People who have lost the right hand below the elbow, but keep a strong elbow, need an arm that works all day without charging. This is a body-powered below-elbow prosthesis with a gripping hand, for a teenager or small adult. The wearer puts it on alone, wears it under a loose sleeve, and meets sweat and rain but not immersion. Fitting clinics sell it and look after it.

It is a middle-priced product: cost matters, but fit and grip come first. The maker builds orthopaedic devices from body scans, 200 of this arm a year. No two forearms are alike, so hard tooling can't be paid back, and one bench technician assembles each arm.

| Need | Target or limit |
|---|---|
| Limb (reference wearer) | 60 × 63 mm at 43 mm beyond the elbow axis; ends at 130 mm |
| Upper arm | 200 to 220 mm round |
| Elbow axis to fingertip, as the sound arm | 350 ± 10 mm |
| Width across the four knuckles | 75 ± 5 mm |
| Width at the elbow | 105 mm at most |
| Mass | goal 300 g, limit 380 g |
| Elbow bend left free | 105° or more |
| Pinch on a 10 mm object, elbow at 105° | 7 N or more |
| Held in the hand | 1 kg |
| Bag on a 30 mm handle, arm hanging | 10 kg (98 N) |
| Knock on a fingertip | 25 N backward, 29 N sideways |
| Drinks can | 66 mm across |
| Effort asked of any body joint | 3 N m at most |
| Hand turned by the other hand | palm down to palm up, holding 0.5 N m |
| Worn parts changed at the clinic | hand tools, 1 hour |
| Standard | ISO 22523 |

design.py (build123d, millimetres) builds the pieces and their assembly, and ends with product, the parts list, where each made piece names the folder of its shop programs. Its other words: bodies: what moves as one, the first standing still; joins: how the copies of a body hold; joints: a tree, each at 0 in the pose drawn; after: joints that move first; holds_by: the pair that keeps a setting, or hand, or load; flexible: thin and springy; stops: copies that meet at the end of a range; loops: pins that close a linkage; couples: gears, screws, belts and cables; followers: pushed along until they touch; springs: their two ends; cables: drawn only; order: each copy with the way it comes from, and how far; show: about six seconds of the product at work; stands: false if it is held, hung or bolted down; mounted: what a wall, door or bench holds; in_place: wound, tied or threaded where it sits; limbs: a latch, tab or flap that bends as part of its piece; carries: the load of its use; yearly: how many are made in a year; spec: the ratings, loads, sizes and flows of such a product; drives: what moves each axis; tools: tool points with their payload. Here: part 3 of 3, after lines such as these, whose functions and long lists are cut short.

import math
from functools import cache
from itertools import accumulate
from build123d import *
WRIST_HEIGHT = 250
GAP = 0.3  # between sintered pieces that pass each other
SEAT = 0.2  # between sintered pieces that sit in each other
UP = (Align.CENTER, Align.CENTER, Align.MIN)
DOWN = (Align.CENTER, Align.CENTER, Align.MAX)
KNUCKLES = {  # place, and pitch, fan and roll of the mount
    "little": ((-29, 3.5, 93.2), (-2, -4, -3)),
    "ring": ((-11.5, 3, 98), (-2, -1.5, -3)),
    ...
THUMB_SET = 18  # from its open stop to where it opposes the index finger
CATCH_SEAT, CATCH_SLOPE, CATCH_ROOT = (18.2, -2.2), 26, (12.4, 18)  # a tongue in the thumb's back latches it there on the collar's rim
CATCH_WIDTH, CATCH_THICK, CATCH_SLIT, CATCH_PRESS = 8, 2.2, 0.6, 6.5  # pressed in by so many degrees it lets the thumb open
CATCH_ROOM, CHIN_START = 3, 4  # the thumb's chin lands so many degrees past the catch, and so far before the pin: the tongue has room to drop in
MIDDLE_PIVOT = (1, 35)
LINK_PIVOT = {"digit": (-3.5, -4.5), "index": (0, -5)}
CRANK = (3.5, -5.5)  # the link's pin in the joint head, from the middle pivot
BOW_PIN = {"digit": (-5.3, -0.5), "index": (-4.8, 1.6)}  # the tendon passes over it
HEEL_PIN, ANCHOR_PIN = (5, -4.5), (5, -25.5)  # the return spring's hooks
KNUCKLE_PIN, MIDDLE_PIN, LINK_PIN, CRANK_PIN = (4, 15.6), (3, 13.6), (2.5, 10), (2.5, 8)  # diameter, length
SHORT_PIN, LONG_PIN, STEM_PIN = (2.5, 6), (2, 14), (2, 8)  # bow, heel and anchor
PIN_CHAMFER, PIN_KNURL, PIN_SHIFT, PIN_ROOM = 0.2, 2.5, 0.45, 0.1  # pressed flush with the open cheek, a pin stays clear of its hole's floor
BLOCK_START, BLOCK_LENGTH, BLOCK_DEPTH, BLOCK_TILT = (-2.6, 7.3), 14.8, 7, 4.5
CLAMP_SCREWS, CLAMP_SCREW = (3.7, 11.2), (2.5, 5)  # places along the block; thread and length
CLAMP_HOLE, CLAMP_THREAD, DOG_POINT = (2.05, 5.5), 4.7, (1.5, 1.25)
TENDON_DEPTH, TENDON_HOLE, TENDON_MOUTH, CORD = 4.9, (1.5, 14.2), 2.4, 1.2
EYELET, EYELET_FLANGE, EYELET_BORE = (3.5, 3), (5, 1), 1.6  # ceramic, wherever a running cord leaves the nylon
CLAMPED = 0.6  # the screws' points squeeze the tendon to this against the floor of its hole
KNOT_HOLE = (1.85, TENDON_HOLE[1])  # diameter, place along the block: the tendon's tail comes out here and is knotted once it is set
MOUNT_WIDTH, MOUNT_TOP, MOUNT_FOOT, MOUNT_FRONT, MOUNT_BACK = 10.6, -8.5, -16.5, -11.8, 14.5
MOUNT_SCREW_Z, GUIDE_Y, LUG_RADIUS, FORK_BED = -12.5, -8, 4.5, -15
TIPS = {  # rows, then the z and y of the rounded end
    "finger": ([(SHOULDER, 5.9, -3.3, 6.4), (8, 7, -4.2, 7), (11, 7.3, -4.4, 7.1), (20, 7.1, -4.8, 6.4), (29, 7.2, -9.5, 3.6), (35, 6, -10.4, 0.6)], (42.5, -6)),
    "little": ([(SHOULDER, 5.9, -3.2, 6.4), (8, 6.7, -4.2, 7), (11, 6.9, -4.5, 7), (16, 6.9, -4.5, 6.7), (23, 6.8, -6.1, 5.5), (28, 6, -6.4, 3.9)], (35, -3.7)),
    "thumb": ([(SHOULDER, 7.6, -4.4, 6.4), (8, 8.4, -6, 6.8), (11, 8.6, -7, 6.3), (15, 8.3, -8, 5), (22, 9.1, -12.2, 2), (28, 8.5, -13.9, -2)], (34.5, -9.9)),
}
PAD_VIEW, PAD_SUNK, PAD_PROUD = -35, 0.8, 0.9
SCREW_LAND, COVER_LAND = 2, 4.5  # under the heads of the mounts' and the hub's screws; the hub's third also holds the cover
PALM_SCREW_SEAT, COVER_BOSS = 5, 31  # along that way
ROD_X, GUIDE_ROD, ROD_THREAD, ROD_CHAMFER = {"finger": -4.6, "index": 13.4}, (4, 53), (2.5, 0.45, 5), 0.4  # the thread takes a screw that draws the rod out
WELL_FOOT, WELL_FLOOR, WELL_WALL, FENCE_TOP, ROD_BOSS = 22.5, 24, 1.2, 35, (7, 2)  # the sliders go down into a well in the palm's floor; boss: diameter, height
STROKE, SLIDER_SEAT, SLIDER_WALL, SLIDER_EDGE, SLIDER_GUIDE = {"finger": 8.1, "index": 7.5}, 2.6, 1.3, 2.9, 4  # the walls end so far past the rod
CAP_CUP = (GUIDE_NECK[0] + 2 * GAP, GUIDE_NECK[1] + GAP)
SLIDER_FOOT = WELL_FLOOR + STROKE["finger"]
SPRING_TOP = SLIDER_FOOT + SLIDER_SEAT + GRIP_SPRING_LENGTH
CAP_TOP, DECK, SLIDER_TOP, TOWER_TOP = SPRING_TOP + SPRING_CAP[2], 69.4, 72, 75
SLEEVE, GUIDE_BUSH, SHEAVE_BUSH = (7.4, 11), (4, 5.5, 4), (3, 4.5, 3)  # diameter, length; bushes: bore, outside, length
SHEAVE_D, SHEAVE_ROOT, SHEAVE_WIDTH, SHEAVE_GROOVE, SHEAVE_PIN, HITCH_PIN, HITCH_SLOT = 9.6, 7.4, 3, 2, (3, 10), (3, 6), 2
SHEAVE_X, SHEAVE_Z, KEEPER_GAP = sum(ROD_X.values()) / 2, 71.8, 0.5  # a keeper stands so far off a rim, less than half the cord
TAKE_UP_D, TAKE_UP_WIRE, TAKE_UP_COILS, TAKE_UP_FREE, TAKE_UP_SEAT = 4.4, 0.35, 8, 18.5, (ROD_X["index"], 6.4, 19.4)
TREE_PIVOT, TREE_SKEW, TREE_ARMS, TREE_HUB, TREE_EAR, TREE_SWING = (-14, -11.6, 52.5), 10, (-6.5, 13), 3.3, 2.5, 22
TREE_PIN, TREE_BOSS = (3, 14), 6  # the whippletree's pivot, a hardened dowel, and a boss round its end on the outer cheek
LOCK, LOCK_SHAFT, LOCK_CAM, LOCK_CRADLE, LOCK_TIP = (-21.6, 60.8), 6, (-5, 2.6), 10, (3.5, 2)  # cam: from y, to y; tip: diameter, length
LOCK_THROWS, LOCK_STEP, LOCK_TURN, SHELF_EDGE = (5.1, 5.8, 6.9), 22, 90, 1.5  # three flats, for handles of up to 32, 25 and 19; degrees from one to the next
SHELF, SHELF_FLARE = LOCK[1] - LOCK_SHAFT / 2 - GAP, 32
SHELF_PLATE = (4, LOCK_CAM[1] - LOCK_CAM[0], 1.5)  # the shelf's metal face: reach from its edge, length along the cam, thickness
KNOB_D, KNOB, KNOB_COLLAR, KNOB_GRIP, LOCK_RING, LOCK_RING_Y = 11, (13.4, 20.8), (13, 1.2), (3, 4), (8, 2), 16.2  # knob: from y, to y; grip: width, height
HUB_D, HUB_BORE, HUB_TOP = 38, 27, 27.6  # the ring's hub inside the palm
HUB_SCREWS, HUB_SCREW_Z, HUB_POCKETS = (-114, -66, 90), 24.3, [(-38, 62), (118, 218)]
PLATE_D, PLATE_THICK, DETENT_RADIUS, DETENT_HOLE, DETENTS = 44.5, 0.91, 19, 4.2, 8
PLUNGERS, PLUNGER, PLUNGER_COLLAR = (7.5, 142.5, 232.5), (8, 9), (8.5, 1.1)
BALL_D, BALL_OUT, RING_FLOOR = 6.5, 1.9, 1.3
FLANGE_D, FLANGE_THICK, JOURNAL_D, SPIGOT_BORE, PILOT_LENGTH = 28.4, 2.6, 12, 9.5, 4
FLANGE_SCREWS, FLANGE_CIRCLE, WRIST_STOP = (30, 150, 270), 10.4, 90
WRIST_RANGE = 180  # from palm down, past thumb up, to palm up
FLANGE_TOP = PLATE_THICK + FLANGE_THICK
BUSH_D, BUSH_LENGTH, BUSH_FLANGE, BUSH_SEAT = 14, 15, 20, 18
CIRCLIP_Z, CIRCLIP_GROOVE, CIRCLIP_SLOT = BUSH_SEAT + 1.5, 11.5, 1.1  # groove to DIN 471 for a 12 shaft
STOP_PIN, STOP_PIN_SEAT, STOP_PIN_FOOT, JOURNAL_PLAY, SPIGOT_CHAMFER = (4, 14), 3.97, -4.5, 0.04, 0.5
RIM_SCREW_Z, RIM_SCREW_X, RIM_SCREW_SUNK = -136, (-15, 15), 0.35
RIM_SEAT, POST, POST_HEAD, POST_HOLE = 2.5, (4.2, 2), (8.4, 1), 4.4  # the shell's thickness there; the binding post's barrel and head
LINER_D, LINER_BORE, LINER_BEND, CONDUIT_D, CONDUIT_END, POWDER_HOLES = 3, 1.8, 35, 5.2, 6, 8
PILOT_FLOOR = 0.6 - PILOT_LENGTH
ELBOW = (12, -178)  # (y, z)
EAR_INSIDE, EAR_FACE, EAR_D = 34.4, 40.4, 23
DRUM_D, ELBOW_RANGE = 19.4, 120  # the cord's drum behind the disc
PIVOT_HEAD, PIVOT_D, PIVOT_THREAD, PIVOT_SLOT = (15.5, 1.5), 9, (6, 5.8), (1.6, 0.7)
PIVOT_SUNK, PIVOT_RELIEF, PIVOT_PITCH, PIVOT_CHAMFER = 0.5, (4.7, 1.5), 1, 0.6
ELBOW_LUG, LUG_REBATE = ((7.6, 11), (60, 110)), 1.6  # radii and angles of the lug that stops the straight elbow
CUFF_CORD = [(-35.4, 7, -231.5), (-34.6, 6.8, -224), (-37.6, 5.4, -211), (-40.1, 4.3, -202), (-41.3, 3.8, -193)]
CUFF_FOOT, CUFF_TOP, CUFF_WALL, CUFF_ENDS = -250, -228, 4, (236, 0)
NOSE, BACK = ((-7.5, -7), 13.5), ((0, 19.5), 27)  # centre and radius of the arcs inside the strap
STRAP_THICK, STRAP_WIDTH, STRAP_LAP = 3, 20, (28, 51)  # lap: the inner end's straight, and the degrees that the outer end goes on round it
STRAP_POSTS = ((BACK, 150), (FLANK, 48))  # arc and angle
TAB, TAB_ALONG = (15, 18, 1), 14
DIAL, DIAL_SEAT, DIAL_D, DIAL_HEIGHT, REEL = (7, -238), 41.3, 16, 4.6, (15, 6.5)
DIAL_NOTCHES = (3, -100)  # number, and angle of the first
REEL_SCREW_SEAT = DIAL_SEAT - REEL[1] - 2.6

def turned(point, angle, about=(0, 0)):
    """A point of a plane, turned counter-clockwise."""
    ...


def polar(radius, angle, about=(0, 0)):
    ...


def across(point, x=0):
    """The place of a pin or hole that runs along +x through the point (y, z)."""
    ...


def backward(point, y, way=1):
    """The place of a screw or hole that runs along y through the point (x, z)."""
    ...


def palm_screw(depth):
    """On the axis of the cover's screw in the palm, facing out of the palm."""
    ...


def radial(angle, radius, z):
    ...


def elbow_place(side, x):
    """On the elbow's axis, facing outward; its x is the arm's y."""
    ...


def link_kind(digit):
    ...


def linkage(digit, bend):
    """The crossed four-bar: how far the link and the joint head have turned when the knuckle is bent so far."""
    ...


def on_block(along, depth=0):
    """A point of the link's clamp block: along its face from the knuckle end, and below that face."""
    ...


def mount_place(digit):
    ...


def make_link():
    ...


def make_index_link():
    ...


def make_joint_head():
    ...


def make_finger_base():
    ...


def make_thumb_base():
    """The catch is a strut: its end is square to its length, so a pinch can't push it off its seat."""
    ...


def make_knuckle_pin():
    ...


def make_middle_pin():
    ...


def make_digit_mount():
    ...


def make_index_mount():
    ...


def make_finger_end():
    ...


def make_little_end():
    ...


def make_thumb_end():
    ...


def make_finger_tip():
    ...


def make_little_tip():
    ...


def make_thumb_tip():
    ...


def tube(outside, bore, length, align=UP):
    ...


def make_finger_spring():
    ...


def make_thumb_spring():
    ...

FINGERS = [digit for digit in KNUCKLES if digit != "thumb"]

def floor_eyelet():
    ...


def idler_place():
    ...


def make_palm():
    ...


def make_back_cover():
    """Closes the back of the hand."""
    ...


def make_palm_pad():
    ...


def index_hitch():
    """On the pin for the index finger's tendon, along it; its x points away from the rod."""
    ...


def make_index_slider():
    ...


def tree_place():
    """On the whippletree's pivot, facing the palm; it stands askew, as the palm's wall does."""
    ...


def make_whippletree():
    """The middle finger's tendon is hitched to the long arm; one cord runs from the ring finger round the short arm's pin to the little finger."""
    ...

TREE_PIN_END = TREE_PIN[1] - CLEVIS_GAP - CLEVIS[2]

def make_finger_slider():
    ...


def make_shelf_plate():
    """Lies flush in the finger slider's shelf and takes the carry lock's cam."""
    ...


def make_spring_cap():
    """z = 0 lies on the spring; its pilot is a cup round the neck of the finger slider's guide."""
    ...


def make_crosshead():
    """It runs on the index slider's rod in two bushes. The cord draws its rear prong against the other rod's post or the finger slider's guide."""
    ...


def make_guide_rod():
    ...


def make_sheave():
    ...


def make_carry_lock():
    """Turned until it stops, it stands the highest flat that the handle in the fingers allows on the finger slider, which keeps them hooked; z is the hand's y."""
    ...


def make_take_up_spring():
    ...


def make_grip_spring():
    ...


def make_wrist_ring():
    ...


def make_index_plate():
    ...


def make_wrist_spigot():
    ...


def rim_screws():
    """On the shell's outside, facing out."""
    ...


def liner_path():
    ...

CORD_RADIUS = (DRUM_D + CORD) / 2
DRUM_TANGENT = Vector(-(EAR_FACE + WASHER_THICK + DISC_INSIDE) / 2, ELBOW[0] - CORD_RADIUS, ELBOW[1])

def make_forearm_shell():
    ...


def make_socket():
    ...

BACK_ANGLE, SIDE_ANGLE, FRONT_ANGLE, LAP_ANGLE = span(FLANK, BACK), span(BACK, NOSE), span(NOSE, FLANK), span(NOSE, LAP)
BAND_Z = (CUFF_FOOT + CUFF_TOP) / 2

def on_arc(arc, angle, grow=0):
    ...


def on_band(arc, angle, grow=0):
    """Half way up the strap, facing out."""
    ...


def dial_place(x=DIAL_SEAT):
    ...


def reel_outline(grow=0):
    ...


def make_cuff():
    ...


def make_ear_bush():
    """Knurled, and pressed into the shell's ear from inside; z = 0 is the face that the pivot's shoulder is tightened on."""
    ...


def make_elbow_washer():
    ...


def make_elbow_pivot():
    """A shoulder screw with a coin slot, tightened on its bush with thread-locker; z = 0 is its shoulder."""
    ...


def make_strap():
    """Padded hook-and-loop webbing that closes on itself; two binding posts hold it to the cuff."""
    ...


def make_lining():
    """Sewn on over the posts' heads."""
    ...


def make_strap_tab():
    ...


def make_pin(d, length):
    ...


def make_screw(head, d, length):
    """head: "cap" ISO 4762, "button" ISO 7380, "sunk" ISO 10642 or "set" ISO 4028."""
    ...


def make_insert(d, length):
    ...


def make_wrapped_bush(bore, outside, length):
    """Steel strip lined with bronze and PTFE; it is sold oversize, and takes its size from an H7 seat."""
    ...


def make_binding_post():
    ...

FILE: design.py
def make_eyelet():
    with BuildPart() as eyelet:
        Cylinder(EYELET[0] / 2, EYELET[1], align=UP)
        Cylinder(EYELET_FLANGE[0] / 2, EYELET_FLANGE[1], align=DOWN)
        Hole(EYELET_BORE / 2)
        mouths = eyelet.edges().filter_by(GeomType.CIRCLE).group_by(SortBy.RADIUS)[0].sort_by(Axis.Z)
        for mouth, radius in zip(mouths, (1.4, 0.7)):
            fillet(mouth, radius)
    return eyelet.part


def make_lock_ring():
    with BuildPart() as ring:
        Torus(sum(LOCK_RING) / 2, LOCK_RING[1] / 2)
    return ring.part


def make_circlip():
    inner = CIRCLIP_GROOVE / 2
    with BuildPart() as clip:
        with BuildSketch():
            with Locations((0, 0.36)):
                Circle(inner + 1.44)
            with Locations((0, -3.5)):
                Rectangle(10.1, 9, align=(Align.CENTER, Align.MAX))
            Circle(inner + 3.3, mode=Mode.INTERSECT)
            Circle(inner, mode=Mode.SUBTRACT)
            Rectangle(3.3, 15, align=(Align.CENTER, Align.MAX), mode=Mode.SUBTRACT)
            with Locations((-3.35, -6.5), (3.35, -6.5)):
                Circle(0.85, mode=Mode.SUBTRACT)
        extrude(amount=1)
    return clip.part


def make_wrist_bush():
    with BuildPart() as bush:
        Cylinder(BUSH_D / 2, BUSH_LENGTH - 1, align=DOWN)
        chamfer(bush.edges().group_by(Axis.Z)[0], 0.4)
        Cylinder(BUSH_FLANGE / 2, 1, align=UP)
        Cylinder(JOURNAL_D / 2 + 0.02, 3 * BUSH_LENGTH, mode=Mode.SUBTRACT)
    return bush.part


def make_plunger_body():
    with BuildPart() as body:
        Cylinder(PLUNGER[0] / 2, PLUNGER[1], align=DOWN)
        chamfer(body.edges().group_by(Axis.Z)[0], 0.5)
        Cylinder(PLUNGER_COLLAR[0] / 2, PLUNGER_COLLAR[1], align=DOWN)
        Cylinder(BALL_D / 2 - 0.2, 1, align=DOWN, mode=Mode.SUBTRACT)  # rolled in, keeps the ball
        with Locations((0, 0, -0.2)):
            Cylinder(BALL_D / 2 + 0.05, PLUNGER[1] - 0.7, align=DOWN, mode=Mode.SUBTRACT)
    return body.part


def make_plunger_ball():
    with BuildPart() as ball:
        with Locations((0, 0, BALL_OUT - BALL_D / 2)):
            Sphere(BALL_D / 2)
    return ball.part


def make_reel_case():
    with BuildPart() as case:
        with BuildSketch():
            add(reel_outline())
        extrude(amount=-REEL[1])
        Cylinder(3.05, 2, align=DOWN, mode=Mode.SUBTRACT)
        with Locations((0, 0, -REEL[1])):
            Cylinder(2.5 / 2, 4, align=UP, mode=Mode.SUBTRACT)
    return case.part


def make_reel_dial():
    with BuildPart() as dial:
        with Locations((0, 0, 0.2)):
            Cylinder(DIAL_D / 2, DIAL_HEIGHT, align=UP)
        fillet(dial.edges().group_by(Axis.Z)[-1], 1.2)
        with Locations((0, 0, 2)):
            with PolarLocations(DIAL_D / 2, *DIAL_NOTCHES):
                Box(2, 3, 3.6, mode=Mode.SUBTRACT)
        Cylinder(3, 3.8)
    return dial.part


def make_liner():
    path = liner_path()
    with BuildPart() as liner:
        with BuildSketch(Plane(path @ 0, z_dir=path % 0)):
            Circle(LINER_D / 2)
            Circle(LINER_BORE / 2, mode=Mode.SUBTRACT)
        sweep(path=path)
    return liner.part


# ---------------------------------------------------------------- places

ARM = Pos(0, 0, WRIST_HEIGHT)
SET = {digit: THUMB_SET * (digit == "thumb") for digit in KNUCKLES}
MOUNT = {digit: ARM * mount_place(digit) for digit in KNUCKLES}
BASE = {digit: MOUNT[digit] * Rot(SET[digit], 0, 0) for digit in KNUCKLES}
LINK_FOOT = {digit: Pos(0, *LINK_PIVOT[link_kind(digit)]) for digit in KNUCKLES}
LINK = {digit: MOUNT[digit] * foot * Rot(linkage(digit, SET[digit])[0], 0, 0) * foot.inverse() for digit, foot in LINK_FOOT.items()}
END = {digit: MOUNT[digit] * Pos(0, *turned(MIDDLE_PIVOT, SET[digit])) * Rot(linkage(digit, SET[digit])[1], 0, 0) for digit in KNUCKLES}
RIM = [ARM * place for place in rim_screws()]
SIDES = (-1, 1)
ALIKE = [digit for digit in KNUCKLES if link_kind(digit) == "digit"]
BALL_Z = PLATE_THICK + math.sqrt(BALL_D ** 2 - DETENT_HOLE ** 2) / 2
TAB_AT = polar(TAB_ALONG, LAP_ANGLE + 90, on_arc(NOSE, LAP_ANGLE, STRAP_THICK))
POSTS = [ARM * on_band(*post) for post in STRAP_POSTS]
SHEAVES = [ARM * across((0, SHEAVE_Z), SHEAVE_X), ARM * idler_place()]
HITCHES = [*[ARM * tree_place() * Pos(arm, 0) for arm in TREE_ARMS], ARM * index_hitch()]
EYELETS = [*[place * Pos(0, GUIDE_Y, MOUNT_FOOT) for place in MOUNT.values()], ARM * floor_eyelet(), ARM * Pos(0, 0, PILOT_FLOOR) * Rot(180, 0, 0)]


def spot(place, *point):
    return (place * Pos(*point)).position


def spring_ends(digit):
    low, high = spot(MOUNT[digit], 0, *ANCHOR_PIN), spot(BASE[digit], 0, *HEEL_PIN)
    pin = (high - low).normalized() * LONG_PIN[0] / 2
    return low - pin, high + pin


def spring_place(digit):
    low, high = spring_ends(digit)
    return Location(Plane(low, z_dir=high - low))


def pins(places, point, pin, shift=0):
    """One in each digit, its upper end to the side that it is driven in from; point may be one for each kind of link."""
    points = {digit: point[link_kind(digit)] if isinstance(point, dict) else point for digit in places}
    return [place * across(points[digit]) * Rot(180 * (digit == "thumb"), 0, 0) * Pos(0, 0, shift - pin.bounding_box().size.Z / 2) * pin for digit, place in places.items()]


def copies(piece, places):
    return [place * piece for place in places]


if __name__ == "__main__":
    mount_screws = [place * backward((0, MOUNT_SCREW_Z), MOUNT_BACK) for place in MOUNT.values()]
    hub_screws = [ARM * radial(angle, HUB_D / 2, HUB_SCREW_Z) for angle in HUB_SCREWS]
    flange_screws = [ARM * Pos(*polar(FLANGE_CIRCLE, angle)) for angle in FLANGE_SCREWS]
    plungers = [ARM * Pos(*polar(DETENT_RADIUS, angle)) for angle in PLUNGERS]

    ears = [ARM * elbow_place(side, EAR_FACE) for side in SIDES]
    button, small_insert, post = make_screw("button", 2.5, 6), make_insert(2.5, 4), make_binding_post()
    clamp_sunk = TENDON_DEPTH + TENDON_HOLE[0] / 2 - CLAMPED - CLAMP_SCREW[1]
    assembly = Compound(children=[
        ARM * make_forearm_shell(),  # Forearm shell-1
        ARM * make_socket(),  # Socket-1
        *copies(post, [place * Pos(0, 0, -RIM_SEAT - POST[1]) for place in RIM] + POSTS),  # Binding post
        *copies(make_screw("sunk", 3, 5), [place * Pos(0, 0, -RIM_SCREW_SUNK) for place in RIM]),  # Rim screw
        ARM * make_liner(),  # Cord liner-1
        *copies(make_eyelet(), EYELETS),  # Eyelet
        ARM * make_cuff(),  # Cuff-1
        *copies(make_ear_bush(), ears),  # Ear bush
        *copies(make_elbow_washer(), [ear * Rot(0, 0, side * sum(ELBOW_LUG[1]) / 2) for ear, side in zip(ears, SIDES)]),  # Elbow washer
        *copies(make_elbow_pivot(), ears),  # Elbow pivot
        ARM * make_strap(),  # Strap-1
        *copies(make_screw("sunk", 3, 8), [place * Pos(0, 0, STRAP_THICK + CUFF_WALL) for place in POSTS]),  # Strap screw
        ARM * make_lining(),  # Lining-1
        ARM * Pos(*TAB_AT, BAND_Z) * Rot(0, 0, LAP_ANGLE + 90) * Rot(90, 0, 0) * make_strap_tab(),  # Strap tab-1
        ARM * dial_place() * make_reel_case(),  # Reel case-1
        ARM * dial_place() * make_reel_dial(),  # Reel dial-1
        ARM * make_index_plate(),  # Index plate-1
        ARM * make_wrist_spigot(),  # Wrist spigot-1
        *copies(make_insert(3, 5), flange_screws),  # Insert M3
        *copies(make_screw("sunk", 3, 8), [place * Pos(0, 0, FLANGE_TOP) for place in flange_screws]),  # Spigot screw
        ARM * Pos(*polar(FLANGE_CIRCLE, WRIST_STOP), STOP_PIN_FOOT) * make_pin(*STOP_PIN),  # Wrist stop pin-1
        ARM * make_wrist_ring(),  # Wrist ring-1
        ARM * Pos(0, 0, BUSH_SEAT) * make_wrist_bush(),  # Wrist bush-1
        ARM * Pos(0, 0, BUSH_SEAT + 1) * tube(18, JOURNAL_D + 0.1, 0.5),  # Shim ring-1
        ARM * Pos(0, 0, CIRCLIP_Z) * make_circlip(),  # Circlip-1
        *copies(make_plunger_body(), [place * Pos(0, 0, RING_FLOOR) * Rot(180, 0, 0) for place in plungers]),  # Plunger body
        *copies(make_plunger_ball(), [place * Pos(0, 0, BALL_Z + BALL_OUT - BALL_D / 2) * Rot(180, 0, 0) for place in plungers]),  # Plunger ball
        ARM * make_palm(),  # Palm-1
        ARM * make_back_cover(),  # Back cover-1
        ARM * make_palm_pad(),  # Palm pad-1
        *copies(small_insert, [*mount_screws, *[place * Pos(0, 0, -0.1) for place in hub_screws]]),  # Small insert
        ARM * palm_screw(COVER_BOSS) * small_insert,  # Small insert-9
        *copies(button, [place * Pos(0, 0, SCREW_LAND) for place in mount_screws + hub_screws[:2]]),  # Button screw
        ARM * dial_place(REEL_SCREW_SEAT) * Rot(180, 0, 0) * button,  # Button screw-8
        hub_screws[2] * Pos(0, 0, COVER_LAND) * make_screw("button", 2.5, 8),  # Back screw-1
        ARM * palm_screw(PALM_SCREW_SEAT) * make_screw("cap", 2.5, 30),  # Cover screw-1
        *copies(make_guide_rod(), [ARM * Pos(x, 0, WELL_FOOT) for x in ROD_X.values()]),  # Guide rod
        ARM * make_crosshead(),  # Crosshead-1
        *copies(make_wrapped_bush(*GUIDE_BUSH), [ARM * Pos(ROD_X["index"], 0, z) for z in (SPRING_TOP - SLEEVE[1], DECK - GUIDE_BUSH[2] - SEAT)]),  # Guide bush
        *copies(make_sheave(), SHEAVES),  # Sheave
        *copies(make_wrapped_bush(*SHEAVE_BUSH), [place * Pos(0, 0, -SHEAVE_BUSH[2] / 2) for place in SHEAVES]),  # Sheave bush
        *copies(make_pin(*SHEAVE_PIN), [place * Pos(0, 0, -SHEAVE_PIN[1] / 2) for place in SHEAVES]),  # Sheave pin
        *copies(make_grip_spring(), [ARM * Pos(x, 0, SLIDER_FOOT + SLIDER_SEAT) for x in ROD_X.values()]),  # Grip spring
        ARM * Pos(ROD_X["finger"], 0, SPRING_TOP) * make_spring_cap(),  # Spring cap-1
        ARM * Pos(TAKE_UP_SEAT) * make_take_up_spring(),  # Take up spring-1
        ARM * make_finger_slider(),  # Finger slider-1
        ARM * Pos(LOCK[0] - SHELF_EDGE, LOCK_CAM[0], SHELF - SHELF_PLATE[2]) * make_shelf_plate(),  # Shelf plate-1
        ARM * make_index_slider(),  # Index slider-1
        ARM * tree_place() * make_whippletree(),  # Whippletree-1
        *copies(make_pin(*HITCH_PIN), [place * Pos(0, 0, -HITCH_PIN[1] / 2) for place in HITCHES]),  # Hitch pin
        ARM * backward(LOCK, 0) * make_carry_lock(),  # Carry lock-1
        ARM * backward(LOCK, LOCK_RING_Y) * make_lock_ring(),  # Lock ring-1
        *copies(make_digit_mount(), [MOUNT[digit] for digit in ALIKE]),  # Digit mount
        MOUNT["index"] * make_index_mount(),  # Index mount-1
        *copies(make_finger_base(), [BASE[digit] for digit in FINGERS]),  # Finger base
        BASE["thumb"] * make_thumb_base(),  # Thumb base-1
        *copies(make_link(), [LINK[digit] for digit in ALIKE]),  # Link
        LINK["index"] * make_index_link(),  # Index link-1
        *copies(make_screw("set", *CLAMP_SCREW), [place * Pos(0, *on_block(along, clamp_sunk)) * Rot(90 - BLOCK_TILT, 0, 0) for place in LINK.values() for along in CLAMP_SCREWS]),  # Clamp screw
        *copies(make_joint_head(), END.values()),  # Joint head
        END["little"] * make_little_end(),  # Little end-1
        *copies(make_finger_end(), [END[digit] for digit in FINGERS[1:]]),  # Finger end
        END["thumb"] * make_thumb_end(),  # Thumb end-1
        END["little"] * make_little_tip(),  # Little tip-1
        *copies(make_finger_tip(), [END[digit] for digit in FINGERS[1:]]),  # Finger tip
        END["thumb"] * make_thumb_tip(),  # Thumb tip-1
        *copies(make_finger_spring(), [spring_place(digit) for digit in FINGERS]),  # Finger spring
        spring_place("thumb") * make_thumb_spring(),  # Thumb spring-1
        *pins(BASE, (0, 0), make_knuckle_pin(), PIN_SHIFT),  # Knuckle pin
        *pins(BASE, MIDDLE_PIVOT, make_middle_pin(), PIN_SHIFT),  # Middle pin
        ARM * tree_place() * Pos(0, 0, TREE_PIN_END - TREE_PIN[1]) * make_pin(*TREE_PIN),  # Tree pin-1
        *pins(BASE, HEEL_PIN, make_pin(*LONG_PIN), PIN_SHIFT),  # Heel pin
        *pins(MOUNT, LINK_PIVOT, make_pin(*LINK_PIN)),  # Link pin
        *pins(END, CRANK, make_pin(*CRANK_PIN)),  # Crank pin
        *pins(MOUNT, ANCHOR_PIN, make_pin(*STEM_PIN)),  # Anchor pin
        *pins(LINK, BOW_PIN, make_pin(*SHORT_PIN)),  # Bow pin
    ])


# ---------------------------------------------------------------- product

def numbered(name, *numbers):
    return [f"{name}-{n}" for n in numbers]


def way(place, *direction):
    return spot(place, *direction) - place.position


def put(names, direction, travel=30):
    return {"put": [names] if isinstance(names, str) else names, "from": direction, "travel": travel}


def cord(stations):
    """A braided polyethylene cord through (body, point) stations."""
    points = [point for _, point in stations]
    runs = [(b - a).normalized() for a, b in zip(points, points[1:])]
    ways = [(a + b).normalized() for a, b in zip([runs[0], *runs], [*runs, runs[-1]])]
    return {"d": CORD, "finish": "black plastic", "through": [[body, point, heading] for (body, point), heading in zip(stations, ways)]}


def wrap(body, place, d, angles):
    """Stations round a pin or sheave."""
    return [(body, spot(place, *polar((d + CORD) / 2, angle))) for angle in angles]


def threaded(body, eyelet):
    """Stations through an eyelet, toward its flange."""
    return [(body, spot(eyelet, 0, 0, z)) for z in (EYELET[1], 0.5, -EYELET_FLANGE[1])]


def tendon(digit):
    """Stations from the clamp block, over the bow pin and out of the mount's eyelet."""
    bow, pin = (SHORT_PIN[0] + CORD) / 2, BOW_PIN[link_kind(digit)]
    on_link = [on_block(KNOT_HOLE[1], TENDON_DEPTH), on_block(1, TENDON_DEPTH), on_block(-0.5, TENDON_DEPTH - 0.5), polar(bow, 130, pin), polar(bow, 175, pin)]
    return [(f"{digit} link", spot(LINK[digit], 0, *point)) for point in on_link] + threaded("hand", EYELETS[list(KNUCKLES).index(digit)])


# The thumb has the weakest load on the cord, so it closes first, on 1.4 of cord; then it stands between its chin and its catch, whatever the pinch.
# With the catch pressed and that much let out at the dial, it opens to its stop, 79 from the fingers, and the elbow's first 8 degrees latch it again.
# A finger's tendon moves 2.5 for 36 degrees, 5.3 for 65, 7.2 for 80 and 8.1 for 86; the index finger's 5.3 for 43 and 6.4 for 50.5; no tendon has slack.
# Each grip spring is shut in at 64 N and gains 14 N a millimetre: 215 N and 880 MPa at most, with 2.5 left to solid; in a pinch 141 N and 580 MPa.
# Without losses the index finger pinches a 10 plate on the thumb with 7 N at 60 degrees of elbow, 11 N at 90 and 15 N at 120; stretch and rubbing take about a quarter.
# Each 2 of cord wound in at the dial add 1.5 N, and start the fingers further closed. The pinch asks 145 N of the cord and 1.5 N m of the elbow; blocked fingers, 250 N.
# The carry lock holds only the finger slider, with up to 680 N for 10 kg; crosshead and index finger go back with the elbow and keep the cord taut.
CORD_TRAVEL = math.radians(CORD_RADIUS) / 2  # of the crosshead, for a degree of the elbow
TRAVEL = {"finger": STROKE["finger"], "index": 6.4}  # of the sliders, in the empty hand
KNUCKLE_RANGE = {**dict.fromkeys(FINGERS, 90), "thumb": THUMB_SET + CATCH_ROOM}  # of each module; in the hand the index finger meets the thumb first
PINCH = {"little": 86, "ring": 86, "middle": 86, "index": 50.5, "thumb": THUMB_SET}  # where the knuckles stand in the shut hand
bodies, joints, joins, loops, couples, springs, digit_groups = {}, [], [], [], [], [], []
for n, digit in enumerate(KNUCKLES, 1):
    mount, link = (f"{name}-{ALIKE.index(digit) + 1}" for name in ("Digit mount", "Link")) if digit in ALIKE else ("Index mount-1", "Index link-1")
    head = f"Joint head-{n}"
    base, spring = ("Thumb base-1", "Thumb spring-1") if digit == "thumb" else (f"Finger base-{n}", f"Finger spring-{n}")
    end, tip = (f"{digit.title()} {part}-1" if digit in TIPS else f"Finger {part}-{n - 1}" for part in ("end", "tip"))
    pin = {name: f"{name} pin-{n}" for name in ("Knuckle", "Middle", "Heel", "Link", "Crank", "Anchor", "Bow")}
    clamp_screws = numbered("Clamp screw", 2 * n - 1, 2 * n)
    axis, down, along = way(MOUNT[digit], 1, 0, 0), way(MOUNT[digit], 0, 0, -1), way(END[digit], 0, 0, 1)
    side = -axis if digit == "thumb" else axis
    latched = {"after": {"thumb catch": CATCH_PRESS}, "holds_by": [base, "Palm-1"]} if digit == "thumb" else {}
    bends = (0, KNUCKLE_RANGE[digit], PINCH[digit], *range(KNUCKLE_RANGE[digit]))
    knuckle_turns = [bend - SET[digit] for bend in bends]
    link_turns = [linkage(digit, bend)[0] - linkage(digit, SET[digit])[0] for bend in bends]
    middle_turns = [linkage(digit, bend)[1] - linkage(digit, SET[digit])[1] - turn for bend, turn in zip(bends, knuckle_turns)]
    bodies |= {f"{digit} base": [base, pin["Knuckle"], pin["Middle"], pin["Heel"]], f"{digit} end": [head, end, tip, pin["Crank"]],
               f"{digit} link": [link, pin["Bow"], *clamp_screws]}
    joints += [
        {"name": f"{digit} knuckle", "type": "hinge", "on": "hand", "moves": f"{digit} base", "at": BASE[digit].position, "axis": axis, "range": knuckle_turns[:2], **latched},
        {"name": f"{digit} end joint", "type": "hinge", "on": f"{digit} base", "moves": f"{digit} end", "at": END[digit].position, "axis": axis, "range": [min(middle_turns), max(middle_turns)]},
        {"name": f"{digit} link", "type": "hinge", "on": "hand", "moves": f"{digit} link", "at": (MOUNT[digit] * LINK_FOOT[digit]).position, "axis": axis, "range": link_turns[:2]}]
    loops.append({"between": [f"{digit} link", f"{digit} end"], "at": spot(END[digit], 0, *CRANK), "axis": axis})
    if digit in FINGERS:  # a tendon's lever grows as the finger bends: only the ends are exact
        slider = "index" if digit == "index" else "finger"
        couples.append({"follows": f"{digit} link", "drive": f"{slider} slider", "ratio": link_turns[2] / TRAVEL[slider], "cable": True})
    springs.append({"copy": spring, "from": ["hand", spring_ends(digit)[0]], "to": [f"{digit} base", spring_ends(digit)[1]]})
    # The pins hold by knurl, grooves or a reamed press; the link's lies captive between the cheeks.
    # The tip is stretched over the end's bulge: "snap"
    joins += [*[[pin[name], base, "press"] for name in ("Knuckle", "Middle", "Heel")], [pin["Crank"], head, "press"], [pin["Bow"], link, "press"],
              *[[held, mount, "press"] for held in (pin["Anchor"], f"Small insert-{n}", f"Eyelet-{n}")], [end, head, "glue"], [tip, end, "snap"]]
    # The spring is hooked on the heel pin last, in sight, with the finger bent, and drawn down to the anchor pin in the open stem.
    digit_groups += [{"group": f"{digit} channel", "steps": [{"put": [base]}, put(pin["Heel"], side)]}, {"group": digit, "steps": [
        {"put": [link]}, put(pin["Bow"], side), put(clamp_screws, way(LINK[digit] * Rot(-BLOCK_TILT, 0, 0), 0, -1, 0)),
        put(mount, down), put(f"Eyelet-{n}", down), put(f"Small insert-{n}", way(MOUNT[digit], 0, 1, 0)), put(pin["Link"], side),
        put(head, along), put(pin["Crank"], side), put(f"@{digit} channel", way(BASE[digit], 0, 1, 0.1)), put([pin["Knuckle"], pin["Middle"]], side),
        put(spring, way(spring_place(digit), 0, 0, -1)), put(pin["Anchor"], side), put(end, along), put(tip, along, 45)]}]

LIFT, DROP = (0, 0, 1), (0, 0, -1)
OPEN, THUMB_OPEN = {"elbow": 0, "finger slider": 0, "index slider": 0}, {"thumb catch": CATCH_PRESS, "thumb knuckle": -THUMB_SET}
TIPS_MEET, FIST = ({"elbow": travel / CORD_TRAVEL, "finger slider": travel, "index slider": TRAVEL["index"]} for travel in (TRAVEL["index"], TRAVEL["finger"]))
GOLD = "#e3dba6 polished metal paint"
printed = {**dict.fromkeys(("Forearm shell", "Cuff", "Wrist ring", "Palm", "Back cover", "Digit mount", "Index mount", "Finger base", "Thumb base"), GOLD),
           **dict.fromkeys(("Finger slider", "Index slider", "Finger end", "Little end", "Thumb end"), "white plastic"), "Socket": "black plastic"}
made = {**{name: ("PA12", finish) for name, finish in printed.items()},
        **dict.fromkeys(("Finger tip", "Little tip", "Thumb tip", "Palm pad"), ("silicone", "#e4e5e8 plastic")),
        **dict.fromkeys(("Finger spring", "Thumb spring", "Take up spring", "Index plate", "Shelf plate"), ("stainless steel 304", "stainless steel")),
        **dict.fromkeys(("Knuckle pin", "Middle pin"), ("stainless steel 303", "stainless steel")),
        **dict.fromkeys(("Link", "Index link"), ("aluminium 7075-T6", "polished aluminium")), "Joint head": ("aluminium 6061-T6", "polished aluminium"),
        **dict.fromkeys(("Crosshead", "Whippletree", "Guide rod", "Sheave", "Spring cap"), ("aluminium 7075-T6", "aluminium")), "Grip spring": ("spring steel", "zinc steel"),
        "Wrist spigot": ("aluminium 6061-T6", "aluminium"), "Carry lock": ("aluminium 7075-T6", GOLD), "Elbow washer": ("acetal (POM)", "white plastic"),
        "Strap": ("fabric", "black fabric"), "Lining": ("foam", "black foam"), "Strap tab": ("leather", "light grey leather")}
inserts = {"Insert M3": "INSERT M3x5", "Small insert": "INSERT M2.5x4"}
grooved = {"Heel pin": LONG_PIN, "Anchor pin": STEM_PIN}  # they only hold springs; whatever turns or slides does so on a plain ground pin
stainless = {"Rim screw": "ISO10642 M3x5", "Spigot screw": "ISO10642 M3x8", "Strap screw": "ISO10642 M3x8", "Link pin": "ISO2338 2.5x10", "Hitch pin": "ISO2338 3x6",
             **{name: f"half-length taper grooved pin DIN 1472 {d} x {length}" for name, (d, length) in grooved.items()}}
hardened = {"Sheave pin": SHEAVE_PIN, "Tree pin": TREE_PIN, "Crank pin": CRANK_PIN, "Bow pin": SHORT_PIN, "Wrist stop pin": STOP_PIN}
wrapped = {"Guide bush": (GUIDE_BUSH, 0.34), "Sheave bush": (SHEAVE_BUSH, 0.2)}
BLACK_STAINLESS = {"material": "stainless steel 304", "finish": "blackened steel"}
PLUNGER_NAME, REEL_NAME = "press-fit ball plunger 8 x 9 with collar, stainless, 15 to 31 N", "dial reel 16 mm, cord winch with its own ratchet brake"

product = {
    "name": "Cable-driven below-elbow prosthesis",
    "yearly": 200,  # each one is modelled to its wearer
    "pieces": {
        **{name: {"folder": name.lower().replace(" ", "_"), "material": material, "finish": finish} for name, (material, finish) in made.items()},
        **{name: {"bought": standard} for name, standard in inserts.items()},
        **{name: {"bought": standard, "material": "stainless steel 304", "finish": "stainless steel"} for name, standard in stainless.items()},
        **{name: {"bought": f"hardened dowel pin ISO 8734 {d} x {length}", "material": "stainless steel 420", "finish": "stainless steel"} for name, (d, length) in hardened.items()},
        **{name: {"bought": "wrapped composite bush {} x {} x {}".format(*sizes), "material": "mild steel strip with sintered bronze and PTFE lining",
                  "finish": "tin-plated steel", "grams": grams} for name, (sizes, grams) in wrapped.items()},
        "Elbow pivot": {"folder": "elbow_pivot", "material": "aluminium 7075-T6", "finish": GOLD,
                        "threads": [{"male": True, "d": PIVOT_THREAD[0], "pitch": PIVOT_PITCH, "from": [0, 0, -PIVOT_RELIEF[1]], "to": [0, 0, -PIVOT_THREAD[1]]}]},
        "Ear bush": {"folder": "ear_bush", "material": "aluminium 7075-T6", "finish": "aluminium",
                     "threads": [{"male": False, "d": PIVOT_THREAD[0], "pitch": PIVOT_PITCH, "from": [0, 0, 0], "to": [0, 0, EAR_INSIDE - EAR_FACE]}]},
        "Lock ring": {"bought": f"ORING {LOCK_RING[0]}x{LOCK_RING[1]}"},
        "Back screw": {"bought": "ISO7380 M2.5x8", **BLACK_STAINLESS},
        "Button screw": {"bought": "ISO7380 M2.5x6", **BLACK_STAINLESS},
        "Cover screw": {"bought": "ISO4762 M2.5x30", **BLACK_STAINLESS},
        "Clamp screw": {"bought": "dog point set screw ISO 4028 M2.5 x 5, with locking patch", **BLACK_STAINLESS,
                        "threads": [{"male": True, "d": CLAMP_SCREW[0], "pitch": 0.45, "from": [0, 0, 0], "to": [0, 0, DOG_POINT[1] - CLAMP_SCREW[1]]}]},
        "Binding post": {"bought": "binding post M3 x 2, flat head 8.4", "material": "stainless steel 304", "finish": "stainless steel", "grams": 0.5,
                         "threads": [{"male": False, "d": 3, "pitch": 0.5, "from": [0, 0, POST[1]], "to": [0, 0, -1]}]},
        "Eyelet": {"bought": "flanged ceramic yarn eyelet 1.6 x 3.5 x 4, flange 5, polished", "material": "alumina ceramic", "finish": "white plastic", "grams": 0.14},
        "Cord liner": {"bought": "PTFE tube 3 x 1.8", "material": "PTFE", "finish": "white plastic", "grams": 1.6, "flexible": True},
        "Wrist bush": {"bought": "flanged plain bush 12 x 14 x 15, flange 20, plastic", "material": "filled pa6 with solid lubricant", "finish": "dark grey plastic", "grams": 1.12},
        "Shim ring": {"bought": "shim ring 12 x 18 x 0.5, steel, DIN 988", "material": "steel strip, cold rolled", "finish": "steel", "grams": 0.555},
        "Circlip": {"bought": "shaft circlip DIN 471 12 x 1, groove 11.5 x 1.1", "material": "spring steel", "finish": "blackened spring steel", "grams": 0.496, "flexible": True},
        "Plunger body": {"bought": PLUNGER_NAME, "material": "stainless steel 304", "finish": "stainless steel", "grams": 1.3},
        "Plunger ball": {"bought": PLUNGER_NAME, "material": "hardened stainless steel", "finish": "stainless steel", "grams": 1.1},
        "Reel case": {"bought": REEL_NAME, "material": "PA6-GF30", "finish": "black plastic", "grams": 1.5,
                      "threads": [{"male": False, "d": 2.5, "pitch": 0.45, "from": [0, 0, -REEL[1]], "to": [0, 0, 4 - REEL[1]]}]},
        "Reel dial": {"bought": REEL_NAME, "material": "PA6-GF30", "finish": GOLD, "grams": 1.3},
    },
    "bodies": {
        "forearm": ["Forearm shell-1"],
        "cuff": ["Cuff-1", "Strap-1", "Lining-1", "Strap tab-1", "Reel case-1", "Button screw-8", *numbered("Binding post", 3, 4), *numbered("Strap screw", 1, 2)],
        "dial": ["Reel dial-1"],
        "hand": ["Palm-1", "Back cover-1", "Palm pad-1", "Wrist ring-1", "Wrist bush-1", "Cover screw-1", "Back screw-1", "Thumb spring-1", "Sheave pin-2",
                 *numbered("Plunger body", 1, 2, 3), *numbered("Guide rod", 1, 2), *numbered("Small insert", *range(1, 10)), *numbered("Button screw", *range(1, 8)),
                 *numbered("Eyelet", *range(1, 7)), *numbered("Finger spring", 1, 2, 3, 4), *numbered("Digit mount", 1, 2, 3, 4), "Index mount-1",
                 *[f"{name}-{n}" for name in ("Link pin", "Anchor pin") for n in range(1, 6)]],
        **{f"ball {n}": [f"Plunger ball-{n}"] for n in (1, 2, 3)},
        "crosshead": ["Crosshead-1", "Sheave pin-1", "Grip spring-2", *numbered("Guide bush", 1, 2)], "spring cap": ["Spring cap-1", "Grip spring-1"],
        "sheave": ["Sheave-1", "Sheave bush-1"], "idler": ["Sheave-2", "Sheave bush-2"],
        "finger slider": ["Finger slider-1", "Shelf plate-1", "Tree pin-1"], "whippletree": ["Whippletree-1", *numbered("Hitch pin", 1, 2)],
        "index slider": ["Index slider-1", "Hitch pin-3", "Take up spring-1"],
        "carry lock": ["Carry lock-1", "Lock ring-1"],
        **bodies,
    },
    "joins": [
        *joins,
        *[[held, "Forearm shell-1", "press"] for held in (*numbered("Ear bush", 1, 2), "Eyelet-7")],
        # All inserts are knurled and melted in: "press"
        *[[held, "Forearm shell-1", "press"] for held in numbered("Insert M3", 1, 2, 3)],
        *[[held, "Wrist ring-1", "press"] for held in numbered("Small insert", 6, 7, 8)], ["Small insert-9", "Back cover-1", "press"],
        # Once the wrist is together, each of these is also shut in by its collar, flange or ends.
        *[[held, "Wrist ring-1", "press"] for held in (*numbered("Plunger body", 1, 2, 3), "Wrist bush-1")], ["Wrist stop pin-1", "Wrist spigot-1", "press"],
        # With the hand off, a screw in its tapped end draws each guide rod, and the splitter comes out with its hitches.
        *[[held, "Palm-1", "press"] for held in (*numbered("Guide rod", 1, 2), "Sheave pin-2", "Eyelet-6")],
        *[[held, "Crosshead-1", "press"] for held in ("Sheave pin-1", *numbered("Guide bush", 1, 2))],
        *[[f"Sheave bush-{n}", f"Sheave-{n}", "press"] for n in (1, 2)], ["Tree pin-1", "Finger slider-1", "press"],
        *[[held, "Whippletree-1", "press"] for held in numbered("Hitch pin", 1, 2)], ["Hitch pin-3", "Index slider-1", "press"],
        ["Palm pad-1", "Palm-1", "glue"],  # silicone adhesive
        ["Shelf plate-1", "Finger slider-1", "glue"],  # the cam presses it onto its seat
        ["Lining-1", "Strap-1", "sew"], ["Strap tab-1", "Strap-1", "sew"],
    ],
    "joints": [
        # The wearer's own arm moves and holds the elbow: "hand"
        {"name": "elbow", "type": "hinge", "on": "forearm", "moves": "cuff", "at": spot(ARM, 0, *ELBOW), "axis": [1, 0, 0], "range": [0, ELBOW_RANGE], "holds_by": "hand"},
        {"name": "dial", "type": "hinge", "on": "cuff", "moves": "dial", "at": (ARM * dial_place()).position, "axis": [-1, 0, 0], "holds_by": ["Reel dial-1", "Reel case-1"]},
        {"name": "wrist", "type": "hinge", "on": "forearm", "moves": "hand", "at": ARM.position, "axis": LIFT, "range": [0, WRIST_RANGE], "holds_by": ["Plunger ball-1", "Index plate-1"]},
        *[{"name": f"ball {n}", "type": "slide", "on": "hand", "moves": f"ball {n}", "at": spot(ARM, *polar(DETENT_RADIUS, angle), BALL_Z), "axis": LIFT, "range": [0, 1.1]}
          for n, angle in enumerate(PLUNGERS, 1)],
        {"name": "crosshead", "type": "slide", "on": "hand", "moves": "crosshead", "at": SHEAVES[0].position, "axis": DROP, "range": [0, CORD_TRAVEL * ELBOW_RANGE]},
        *[{"name": name, "type": "hinge", "on": on, "moves": name, "at": place.position, "axis": way(place, 0, 0, 1)}
          for name, on, place in zip(("sheave", "idler"), ("crosshead", "hand"), SHEAVES)],
        # Its grip spring pushes each slider after the crosshead, until the fingers are shut or something is gripped.
        *[{"name": f"{name} slider", "type": "slide", "on": "hand", "moves": f"{name} slider", "at": spot(ARM, x, 0, SLIDER_FOOT), "axis": DROP,
           "range": [0, STROKE[name]], "after": {"elbow": ELBOW_RANGE, **THUMB_OPEN}} for name, x in ROD_X.items()],
        {"name": "spring cap", "type": "slide", "on": "hand", "moves": "spring cap", "at": spot(ARM, ROD_X["finger"], 0, SPRING_TOP), "axis": DROP,
         "range": [0, CORD_TRAVEL * ELBOW_RANGE]},
        {"name": "whippletree", "type": "hinge", "on": "finger slider", "moves": "whippletree", "at": (ARM * tree_place()).position, "axis": way(tree_place(), 0, 0, -1),
         "range": [-TREE_SWING, TREE_SWING], "holds_by": "load"},
        {"name": "carry lock", "type": "hinge", "on": "hand", "moves": "carry lock", "at": (ARM * backward(LOCK, 0)).position, "axis": [0, -1, 0], "range": [0, LOCK_TURN],
         "after": FIST, "holds_by": ["Lock ring-1", "Back cover-1"]},
        *joints,
    ],
    "stops": [*[{"joint": "elbow", "at": at, "between": ["Cuff-1", "Forearm shell-1"]} for at in (0, ELBOW_RANGE)],
              *[{"joint": "wrist", "at": at, "between": ["Wrist ring-1", "Wrist stop pin-1"]} for at in (0, WRIST_RANGE)],
              *[{"joint": f"{name} slider", "at": at, "between": [f"{name.title()} slider-1", "Palm-1"]} for name in ROD_X for at in (0, STROKE[name])],
              {"joint": "thumb knuckle", "at": -THUMB_SET, "between": ["Thumb base-1", "Digit mount-4"]}, {"joint": "thumb knuckle", "at": CATCH_ROOM, "between": ["Thumb base-1", "Palm-1"]},
              *[{"joint": "whippletree", "at": at, "between": ["Whippletree-1", "Finger slider-1"]} for at in (-TREE_SWING, TREE_SWING)],
              *[{"joint": "carry lock", "at": at, "between": ["Carry lock-1", "Palm-1"]} for at in (0, LOCK_TURN)]],
    "loops": loops,
    "limbs": [{"name": "thumb catch", "of": "Thumb base-1", "at": spot(BASE["thumb"], 0, *CATCH_ROOT), "axis": way(BASE["thumb"], -1, 0, 0), "range": [0, CATCH_PRESS],
               "box": [[-(CATCH_WIDTH + CATCH_SLIT) / 2, CATCH_ROOT[0] + GAP, MOUNT_TOP], [(CATCH_WIDTH + CATCH_SLIT) / 2, 20, CATCH_ROOT[1]]]}],
    "couples": [{"follows": "crosshead", "drive": "elbow", "ratio": CORD_TRAVEL, "cable": True}, *couples],
    "followers": [*[{"joint": f"ball {n}", "between": [f"Plunger ball-{n}", "Index plate-1"], "toward": -1} for n in (1, 2, 3)],
                  {"joint": "spring cap", "between": ["Spring cap-1", "Crosshead-1", "Finger slider-1"], "toward": -1}],
    "springs": [*springs, *[{"copy": f"Grip spring-{n}", "from": [f"{name} slider", spot(ARM, x, 0, SLIDER_FOOT + SLIDER_SEAT)],
                             "to": [("spring cap", "crosshead")[n - 1], spot(ARM, x, 0, SPRING_TOP)]} for n, (name, x) in enumerate(ROD_X.items(), 1)],
                {"copy": "Take up spring-1", "from": ["hand", spot(ARM, TAKE_UP_SEAT)], "to": ["index slider", spot(ARM, *TAKE_UP_SEAT[:2], SLIDER_FOOT)]}],
    # Nothing is electric: the wearer's elbow is the supply, and straightening it lets go.
    "cables": [
        cord([*[("cuff", spot(ARM, point)) for point in CUFF_CORD],
              *[("forearm", spot(ARM, point)) for point in (DRUM_TANGENT, *liner_path().positions([k / 24 for k in range(24)]))],
              *threaded("forearm", EYELETS[6]), *threaded("hand", EYELETS[5])[::-1],
              *wrap("crosshead", SHEAVES[0], SHEAVE_ROOT, range(-5, 164, 28)), *wrap("hand", SHEAVES[1], SHEAVE_ROOT, range(0, -151, -30)),
              ("hand", spot(EYELETS[4], 1, 2, -EYELET_FLANGE[1] - CORD / 2)), *tendon("thumb")[::-1]]),
        cord([*tendon("little"), *wrap("whippletree", HITCHES[0], HITCH_PIN[0], range(195, 346, 30)), *tendon("ring")[::-1]]),
        cord([*tendon("middle"), *wrap("whippletree", HITCHES[1], HITCH_PIN[0], [80])]),  # this one and the next end in a knotted eye
        cord([*tendon("index"), *wrap("index slider", HITCHES[2], HITCH_PIN[0], [85])]),
    ],
    "order": [
        {"put": ["Forearm shell-1"]}, put(numbered("Insert M3", 1, 2, 3), LIFT),
        *[put(f"Ear bush-{n}", (-side, 0, 0), 15) for n, side in enumerate(SIDES, 1)],
        {"put": ["Cord liner-1"], "in_place": "threaded"}, put("Eyelet-7", LIFT),
        put("Index plate-1", LIFT), put("Wrist spigot-1", LIFT), put("Wrist stop pin-1", LIFT), put(numbered("Spigot screw", 1, 2, 3), LIFT),
        {"group": "wrist", "steps": [{"put": ["Wrist ring-1"]}, put("Wrist bush-1", LIFT),
                                     *[put([f"Plunger body-{n}", f"Plunger ball-{n}"], DROP) for n in (1, 2, 3)],
                                     *[put(f"Small insert-{n}", (*polar(1, angle), 0)) for n, angle in enumerate(HUB_SCREWS, 6)]]},
        put("@wrist", LIFT), put("Shim ring-1", LIFT), put("Circlip-1", LIFT),
        {"group": "whippletree", "steps": [{"put": ["Whippletree-1"]}, put(numbered("Hitch pin", 1, 2), way(tree_place(), 0, 0, 1))]},
        {"group": "finger stirrup", "steps": [{"put": ["Finger slider-1"]}, put("Shelf plate-1", LIFT), put("@whippletree", way(tree_place(), 1, 0, 0)), put("Tree pin-1", way(tree_place(), 0, 0, 1)),
                                              {"put": ["Spring cap-1"], "path": [(0, 0, -CAP_CUP[1]), (20, 0, 0)]}, put("Grip spring-1", (1, 0, 0))]},
        {"group": "index stirrup", "steps": [{"put": ["Index slider-1"]}, put("Hitch pin-3", way(HITCHES[2], 0, 0, -1))]},
        *[{"group": f"sheave {n}", "steps": [{"put": [f"Sheave-{n}"]}, put(f"Sheave bush-{n}", way(place, 0, 0, 1))]} for n, place in enumerate(SHEAVES, 1)],
        {"group": "splitter", "steps": [{"put": ["Crosshead-1"]}, put("Guide bush-1", DROP), put("Guide bush-2", LIFT), put("@sheave 1", LIFT), put("Sheave pin-1", (1, 0, 0)),
                                        put("Grip spring-2", DROP), put("@index stirrup", (1, 0, 0)), put("@finger stirrup", (-1, 0, 0))]},  # the cords are on before it goes in
        {"group": "lock", "steps": [{"put": ["Carry lock-1"]}, put("Lock ring-1", (0, 1, 0))]},
        *digit_groups,

        {"group": "hand", "steps": [
            {"put": ["Palm-1"]}, put("Eyelet-6", DROP),
            {"put": ["@sheave 2"], "path": [way(SHEAVES[1], 0, 10, 0), (0, 45, 0)]}, put("Sheave pin-2", way(SHEAVES[1], 0, 0, 1), 50),
            {"put": ["Take up spring-1"], "path": [(0, 0, 12), (0, 30, 0)]},
            {"put": ["@splitter"], "path": [(0, 0, -0.7), (0, 3, 0), (-2, 6.5, 0), (0, 40, 0)]}, put(numbered("Guide rod", 1, 2), DROP, 60),
            {"put": ["@lock"], "path": [(0, 7.8, 0), (1.3, 1, 0.3), (0, 1, 0), (2.6, 3.6, 0), (3, 7, 0), (0, 20, 0)]},
            *[step for n, (digit, place) in enumerate(MOUNT.items(), 1) for step in (put(f"@{digit}", way(place, 0, 0, 1), 110), put(f"Button screw-{n}", way(place, 0, 1, 0)))],
            put("Palm pad-1", (*polar(1, PAD_VIEW - 90), 0))]},
        put("@hand", LIFT), *[put(f"Button screw-{n}", (*polar(1, angle), 0)) for n, angle in enumerate(HUB_SCREWS[:2], 6)],
        {"group": "cover", "steps": [{"put": ["Back cover-1"]}, put("Small insert-9", way(palm_screw(0), 0, 0, 1))]},
        put("@cover", (0, 1, 0)), put("Back screw-1", (0, 1, 0)), put("Cover screw-1", way(palm_screw(0), 0, 0, 1), 45),
        put("Socket-1", (0, 0.05, -1), 180),
        *[step for n, place in enumerate(RIM, 1) for step in (put(f"Binding post-{n}", way(place, 0, 0, -1), 10), put(f"Rim screw-{n}", way(place, 0, 0, 1)))],
        *[put(f"Elbow washer-{n}", (side, 0, 0)) for n, side in enumerate(SIDES, 1)],
        {"group": "strap", "steps": [{"put": ["Strap-1"]}, *[put(f"Binding post-{n}", way(place, 0, 0, -1), 10) for n, place in enumerate(POSTS, 3)],
                                     put("Lining-1", DROP), put("Strap tab-1", (*polar(1, LAP_ANGLE), 0))]},
        {"group": "cuff", "steps": [{"put": ["Cuff-1"]}, put(["Reel case-1", "Reel dial-1"], (-1, 0, 0)), put("Button screw-8", (1, 0, 0), 15),
                                    put("@strap", DROP), *[put(f"Strap screw-{n}", way(place, 0, 0, 1)) for n, place in enumerate(POSTS, 1)]]},
        put("@cuff", DROP, 40),
        *[put(f"Elbow pivot-{n}", (side, 0, 0)) for n, side in enumerate(SIDES, 1)],
    ],
    "show": [{"move": move, "seconds": seconds} for move, seconds in (
        ({"thumb catch": CATCH_PRESS}, 0.3), ({"dial": -15, **THUMB_OPEN}, 0.4), ({"dial": 0, "thumb knuckle": CATCH_ROOM}, 0.4), ({"thumb catch": 0}, 0.2),
        ({**TIPS_MEET, "thumb knuckle": 0}, 0.9), (FIST, 0.4), ({"elbow": 115, "carry lock": LOCK_TURN}, 0.6), ({"elbow": FIST["elbow"]}, 0.3),
        ({"elbow": TIPS_MEET["elbow"], "finger slider": LOCK_THROWS[-1]}, 0.3), ({"elbow": 0, "index slider": 0, "wrist": WRIST_RANGE}, 1.2),
        ({"elbow": TIPS_MEET["elbow"], "index slider": TRAVEL["index"], "wrist": 0}, 1.2), (FIST, 0.3), ({"carry lock": 0}, 0.3), (TIPS_MEET, 0.3), (OPEN, 0.7))],
    "drives": [],
    "tools": [{"on": "Palm-1", "at": spot(ARM, 5, -35, 95), "payload_kg": 1}],
    "carries": [{"on": numbered("Finger base", 1, 2, 3), "newtons": 98, "way": LIFT}],
    "stands": False, "mounted": ["Socket-1"],
    "spec": {"grams": 300,
             "work": [{"drive": "elbow", "by": "arm", "out": "crosshead", "travel": 10.8, "newtons": 300}],
             "loads": [{"on": "Finger end-2", "newtons": 25, "way": [0, 1, 0], "at": spot(END["middle"], 0, -3, 30)},
                       {"on": "Finger end-3", "newtons": 29, "way": [1, 0, 0], "at": spot(END["index"], 0, -3, 30)}]},
}
